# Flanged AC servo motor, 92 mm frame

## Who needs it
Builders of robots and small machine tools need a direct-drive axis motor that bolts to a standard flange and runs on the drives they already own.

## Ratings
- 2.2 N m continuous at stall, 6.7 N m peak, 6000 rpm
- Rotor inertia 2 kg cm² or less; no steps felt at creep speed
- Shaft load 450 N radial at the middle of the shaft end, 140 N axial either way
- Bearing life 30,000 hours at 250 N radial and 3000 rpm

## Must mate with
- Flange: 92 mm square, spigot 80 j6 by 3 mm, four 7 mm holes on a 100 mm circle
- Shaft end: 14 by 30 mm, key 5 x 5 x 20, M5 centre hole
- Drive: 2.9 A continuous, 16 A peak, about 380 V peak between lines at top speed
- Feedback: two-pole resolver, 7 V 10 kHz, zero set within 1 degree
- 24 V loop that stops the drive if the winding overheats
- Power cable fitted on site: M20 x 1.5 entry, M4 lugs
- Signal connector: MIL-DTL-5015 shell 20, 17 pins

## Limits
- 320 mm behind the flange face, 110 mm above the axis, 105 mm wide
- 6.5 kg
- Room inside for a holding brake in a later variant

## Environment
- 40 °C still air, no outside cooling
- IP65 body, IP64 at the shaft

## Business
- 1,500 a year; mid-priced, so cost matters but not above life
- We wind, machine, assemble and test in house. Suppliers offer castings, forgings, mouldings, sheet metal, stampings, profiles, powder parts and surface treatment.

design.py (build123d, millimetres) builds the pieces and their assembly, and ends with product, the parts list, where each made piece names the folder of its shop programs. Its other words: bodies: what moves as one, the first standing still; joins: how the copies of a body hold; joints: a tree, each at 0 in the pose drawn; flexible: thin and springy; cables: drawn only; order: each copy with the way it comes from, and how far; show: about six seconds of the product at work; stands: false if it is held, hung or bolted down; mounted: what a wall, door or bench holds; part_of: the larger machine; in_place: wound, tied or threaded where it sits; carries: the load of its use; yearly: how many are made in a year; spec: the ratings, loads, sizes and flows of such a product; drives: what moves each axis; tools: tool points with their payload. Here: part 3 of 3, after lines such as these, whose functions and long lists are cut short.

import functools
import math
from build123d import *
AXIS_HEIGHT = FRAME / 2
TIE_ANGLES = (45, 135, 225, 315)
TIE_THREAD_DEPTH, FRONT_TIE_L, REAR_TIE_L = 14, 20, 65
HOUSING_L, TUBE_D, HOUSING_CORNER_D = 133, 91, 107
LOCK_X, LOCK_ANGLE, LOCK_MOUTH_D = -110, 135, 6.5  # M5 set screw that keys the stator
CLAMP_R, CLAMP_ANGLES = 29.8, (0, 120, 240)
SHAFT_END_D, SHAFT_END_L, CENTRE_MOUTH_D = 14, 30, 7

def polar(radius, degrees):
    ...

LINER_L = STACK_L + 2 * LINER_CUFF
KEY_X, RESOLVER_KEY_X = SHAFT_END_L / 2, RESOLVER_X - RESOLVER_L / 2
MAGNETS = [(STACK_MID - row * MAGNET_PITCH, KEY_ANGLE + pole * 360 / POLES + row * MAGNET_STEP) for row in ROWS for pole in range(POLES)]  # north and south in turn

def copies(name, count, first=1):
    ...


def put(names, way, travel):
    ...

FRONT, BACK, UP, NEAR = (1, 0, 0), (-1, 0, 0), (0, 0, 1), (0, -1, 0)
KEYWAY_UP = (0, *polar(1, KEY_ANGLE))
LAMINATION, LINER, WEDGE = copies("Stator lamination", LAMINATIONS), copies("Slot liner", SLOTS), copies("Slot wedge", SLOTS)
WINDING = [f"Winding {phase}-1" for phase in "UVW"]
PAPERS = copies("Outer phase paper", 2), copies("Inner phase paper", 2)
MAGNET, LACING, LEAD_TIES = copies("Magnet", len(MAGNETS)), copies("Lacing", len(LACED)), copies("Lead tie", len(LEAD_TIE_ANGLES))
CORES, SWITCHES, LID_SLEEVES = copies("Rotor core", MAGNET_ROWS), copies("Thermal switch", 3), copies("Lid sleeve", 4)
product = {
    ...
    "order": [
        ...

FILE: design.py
        {"group": "stator", "steps": [
            *[put(name, BACK, 5) for name in LAMINATION],
            put(LINER, BACK, LINER_L + 5),
            put(WEDGE, BACK, LINER_L + 5),  # the inserter pushes each in behind its coil, in the same stroke; listed first
            *[{"put": names, "in_place": "wound"} for names in (WINDING[:1], PAPERS[0], WINDING[1:2], PAPERS[1], WINDING[2:])],
            put([*SWITCHES, "Star splice-1"], BACK, 15),
            {"put": LACING, "in_place": "tied"}, {"put": LEAD_TIES, "in_place": "tied"}]},
        put("@stator", BACK, HOUSING_L),
        put("Stator set screw-1", (0, *polar(1, LOCK_ANGLE)), 20),
        {"group": "rotor", "steps": [
            put("Shaft-1", UP, 10),
            put("Balance ring-2", FRONT, 180), put("Core key-1", KEYWAY_UP, 10), *[put(name, FRONT, 180) for name in CORES[::-1]], put("Balance ring-1", FRONT, 120),
            *[put(name, (0, *polar(1, angle)), 15) for name, (x, angle) in zip(MAGNET, MAGNETS)],
            {"put": ["Rotor band-1"], "in_place": "wound"},
            put(["Bearing inner ring-2", "Bearing outer ring-2"], BACK, 55), put("Shaft circlip-2", BACK, 45)]},
        {"group": "drive end", "steps": [
            put("Front shield-1", UP, 10),
            put(["Bearing inner ring-1", "Bearing outer ring-1"], BACK, 50), put("Bearing retainer-1", BACK, 40), put(copies("Retainer screw", 3), BACK, 45),
            put("Front O-ring-1", BACK, 10),
            # The shim is the thickest that lets the circlip snap in. The circlip goes over a fitting sleeve that guards the seal's track.
            put("@rotor", BACK, 90), put("Bearing shim-1", FRONT, 45), put("Shaft circlip-1", FRONT, 45)]},
        put("@drive end", FRONT, 230),
        *[{"put": [name], "path": [[way, 0, 0], [0, *polar(20, angle)]]} for names, way in ((copies("Shield washer", 4), 2), (copies("Front screw", 4), FRONT_TIE_L + 1))
          for name, angle in zip(names, TIE_ANGLES)],
        # The resolver's lead is laid through its bush on the bench. Its contacts are clicked into the plugs afterwards.
        {"group": "rear end", "steps": [put("Rear shield-1", UP, 10), put("Lead sleeve-1", BACK, 20), put("Wave washer-1", FRONT, 65), put("Rear O-ring-1", FRONT, 10)]},
        put("@rear end", BACK, 100),
        put(copies("Shield washer", 4, 5), BACK, 10), put(copies("Rear screw", 4), BACK, 75),
        # The seal goes in back first over the fitting sleeve, packed with grease between its lips. The key then holds the shaft while the nut is tightened.
        put("Shaft seal-1", FRONT, 45), put("Key-1", KEYWAY_UP, 10),
        # The shim is chosen by depth gauge, to level the resolver's rotor with its stator within 0.05. Warming up moves them 0.2 at most, of 0.25 allowed.
        put("Resolver shim-1", BACK, 45), put("Resolver key-1", KEYWAY_UP, 8),
        put(["Resolver stator-1", "Resolver rotor-1"], BACK, 40), put("Resolver nut-1", BACK, 18), put("Signal plug-1", UP, 8),
        *[{"put": [name], "path": [[0, *polar(3, angle)], [-30, 0, 0]]} for name, angle in zip(copies("Resolver clamp", 3), CLAMP_ANGLES)],
        # Phasing: 2 A DC from U to V locks the rotor. The resolver's stator is turned until sine is zero and cosine greatest, within 0.5 degree,
        # and then the clamps are tightened. The keys leave only a few degrees to correct.
        put(copies("Clamp screw", 3), BACK, 30),
        put("Cover O-ring-1", BACK, 40), put("Feedback cover-1", BACK, 42), put(copies("Bonded seal", 3), BACK, 10), put(copies("Cover screw", 3), BACK, 55),
        {"group": "box", "steps": [put("Terminal box-1", UP, 10), put("Grommet-1", UP, 45), put(LID_SLEEVES, UP, 10)]},
        put("Box gasket-1", UP, 10), put("@box", UP, 10), put(copies("Lock washer", 4), UP, 40), put(copies("Box screw", 4), UP, 50),
        # Socket and receptacle are wired together on the bench, and the socket is passed in through the receptacle's opening.
        put("Receptacle gasket-1", FRONT, 10), put("Receptacle-1", FRONT, 20), put(copies("Receptacle screw", 4), FRONT, 30),
        put("Signal socket-1", UP, 40), put("Socket screw-1", UP, 35), {"put": ["Signal plug-2"], "path": [[-7, 0, 0], [0, 0, 35]]},
        put(["Terminal board-1", *copies("Terminal stud", 3)], UP, 35), put(copies("Board screw", 2), UP, 35),
        put(copies("Ring terminal", 3), UP, 25), put(copies("Terminal nut", 3), UP, 25), put(copies("Terminal washer", 4), UP, 30),
        put(copies("Lock washer", 4, 9), UP, 30), put(copies("Terminal nut", 3, 4), UP, 20), put("Earth screw-1", UP, 35),
        put("Plug washer-1", FRONT, 10), put("Entry plug-1", FRONT, 15),
        # The gaskets, of 50 Shore A, are squeezed by a fifth: the lid's until it seats on its sleeves (1.2 N m), the receptacle's by 0.5 N m.
        put("Lid gasket-1", UP, 35), put("Box lid-1", UP, 40), put(copies("Lock washer", 4, 5), UP, 35), put(copies("Lid screw", 4), UP, 50),
        put("Side label-1", NEAR, 5), put("Rating plate-1", NEAR, 5), put(copies("Drive pin", 4), NEAR, 10),
        put("Warning label-1", UP, 5), put("Flange label-1", FRONT, 5),
        put("Dust cap-1", FRONT, 20),
    ],
    "show": [
        {"move": {"shaft": 90}, "seconds": 0.7}, {"move": {"shaft": 180}, "seconds": 0.7}, {"move": {"shaft": 360}, "seconds": 0.8},
        {"move": {"shaft": 1800}, "seconds": 2, "steady": True}, {"move": {"shaft": 0}, "seconds": 2},
    ],
    "carries": [{"on": ["Shaft-1"], "newtons": 450}],
    "stands": False, "mounted": ["Front shield-1"], "part_of": "servo axis of a robot or machine tool",
    "spec": {
        "grams": 5500,
        "volts": 380, "ip": 65,  # the body; the shaft's exit is IP64
        "mates": [["Front shield-1", "PCD 100"], ["Terminal box-1", "M20x1.5"], ["Shaft-1", "M5"]],
        "loads": [{"joint": "shaft", "newton_metres": 6.7}, {"on": "Shaft-1", "newtons": 450, "way": [0, 0, -1], "at": [KEY_X, 0, AXIS_HEIGHT]},
                  {"on": "Shaft-1", "newtons": 140, "way": [-1, 0, 0], "at": [SHAFT_END_L, 0, AXIS_HEIGHT]}],
    },
}
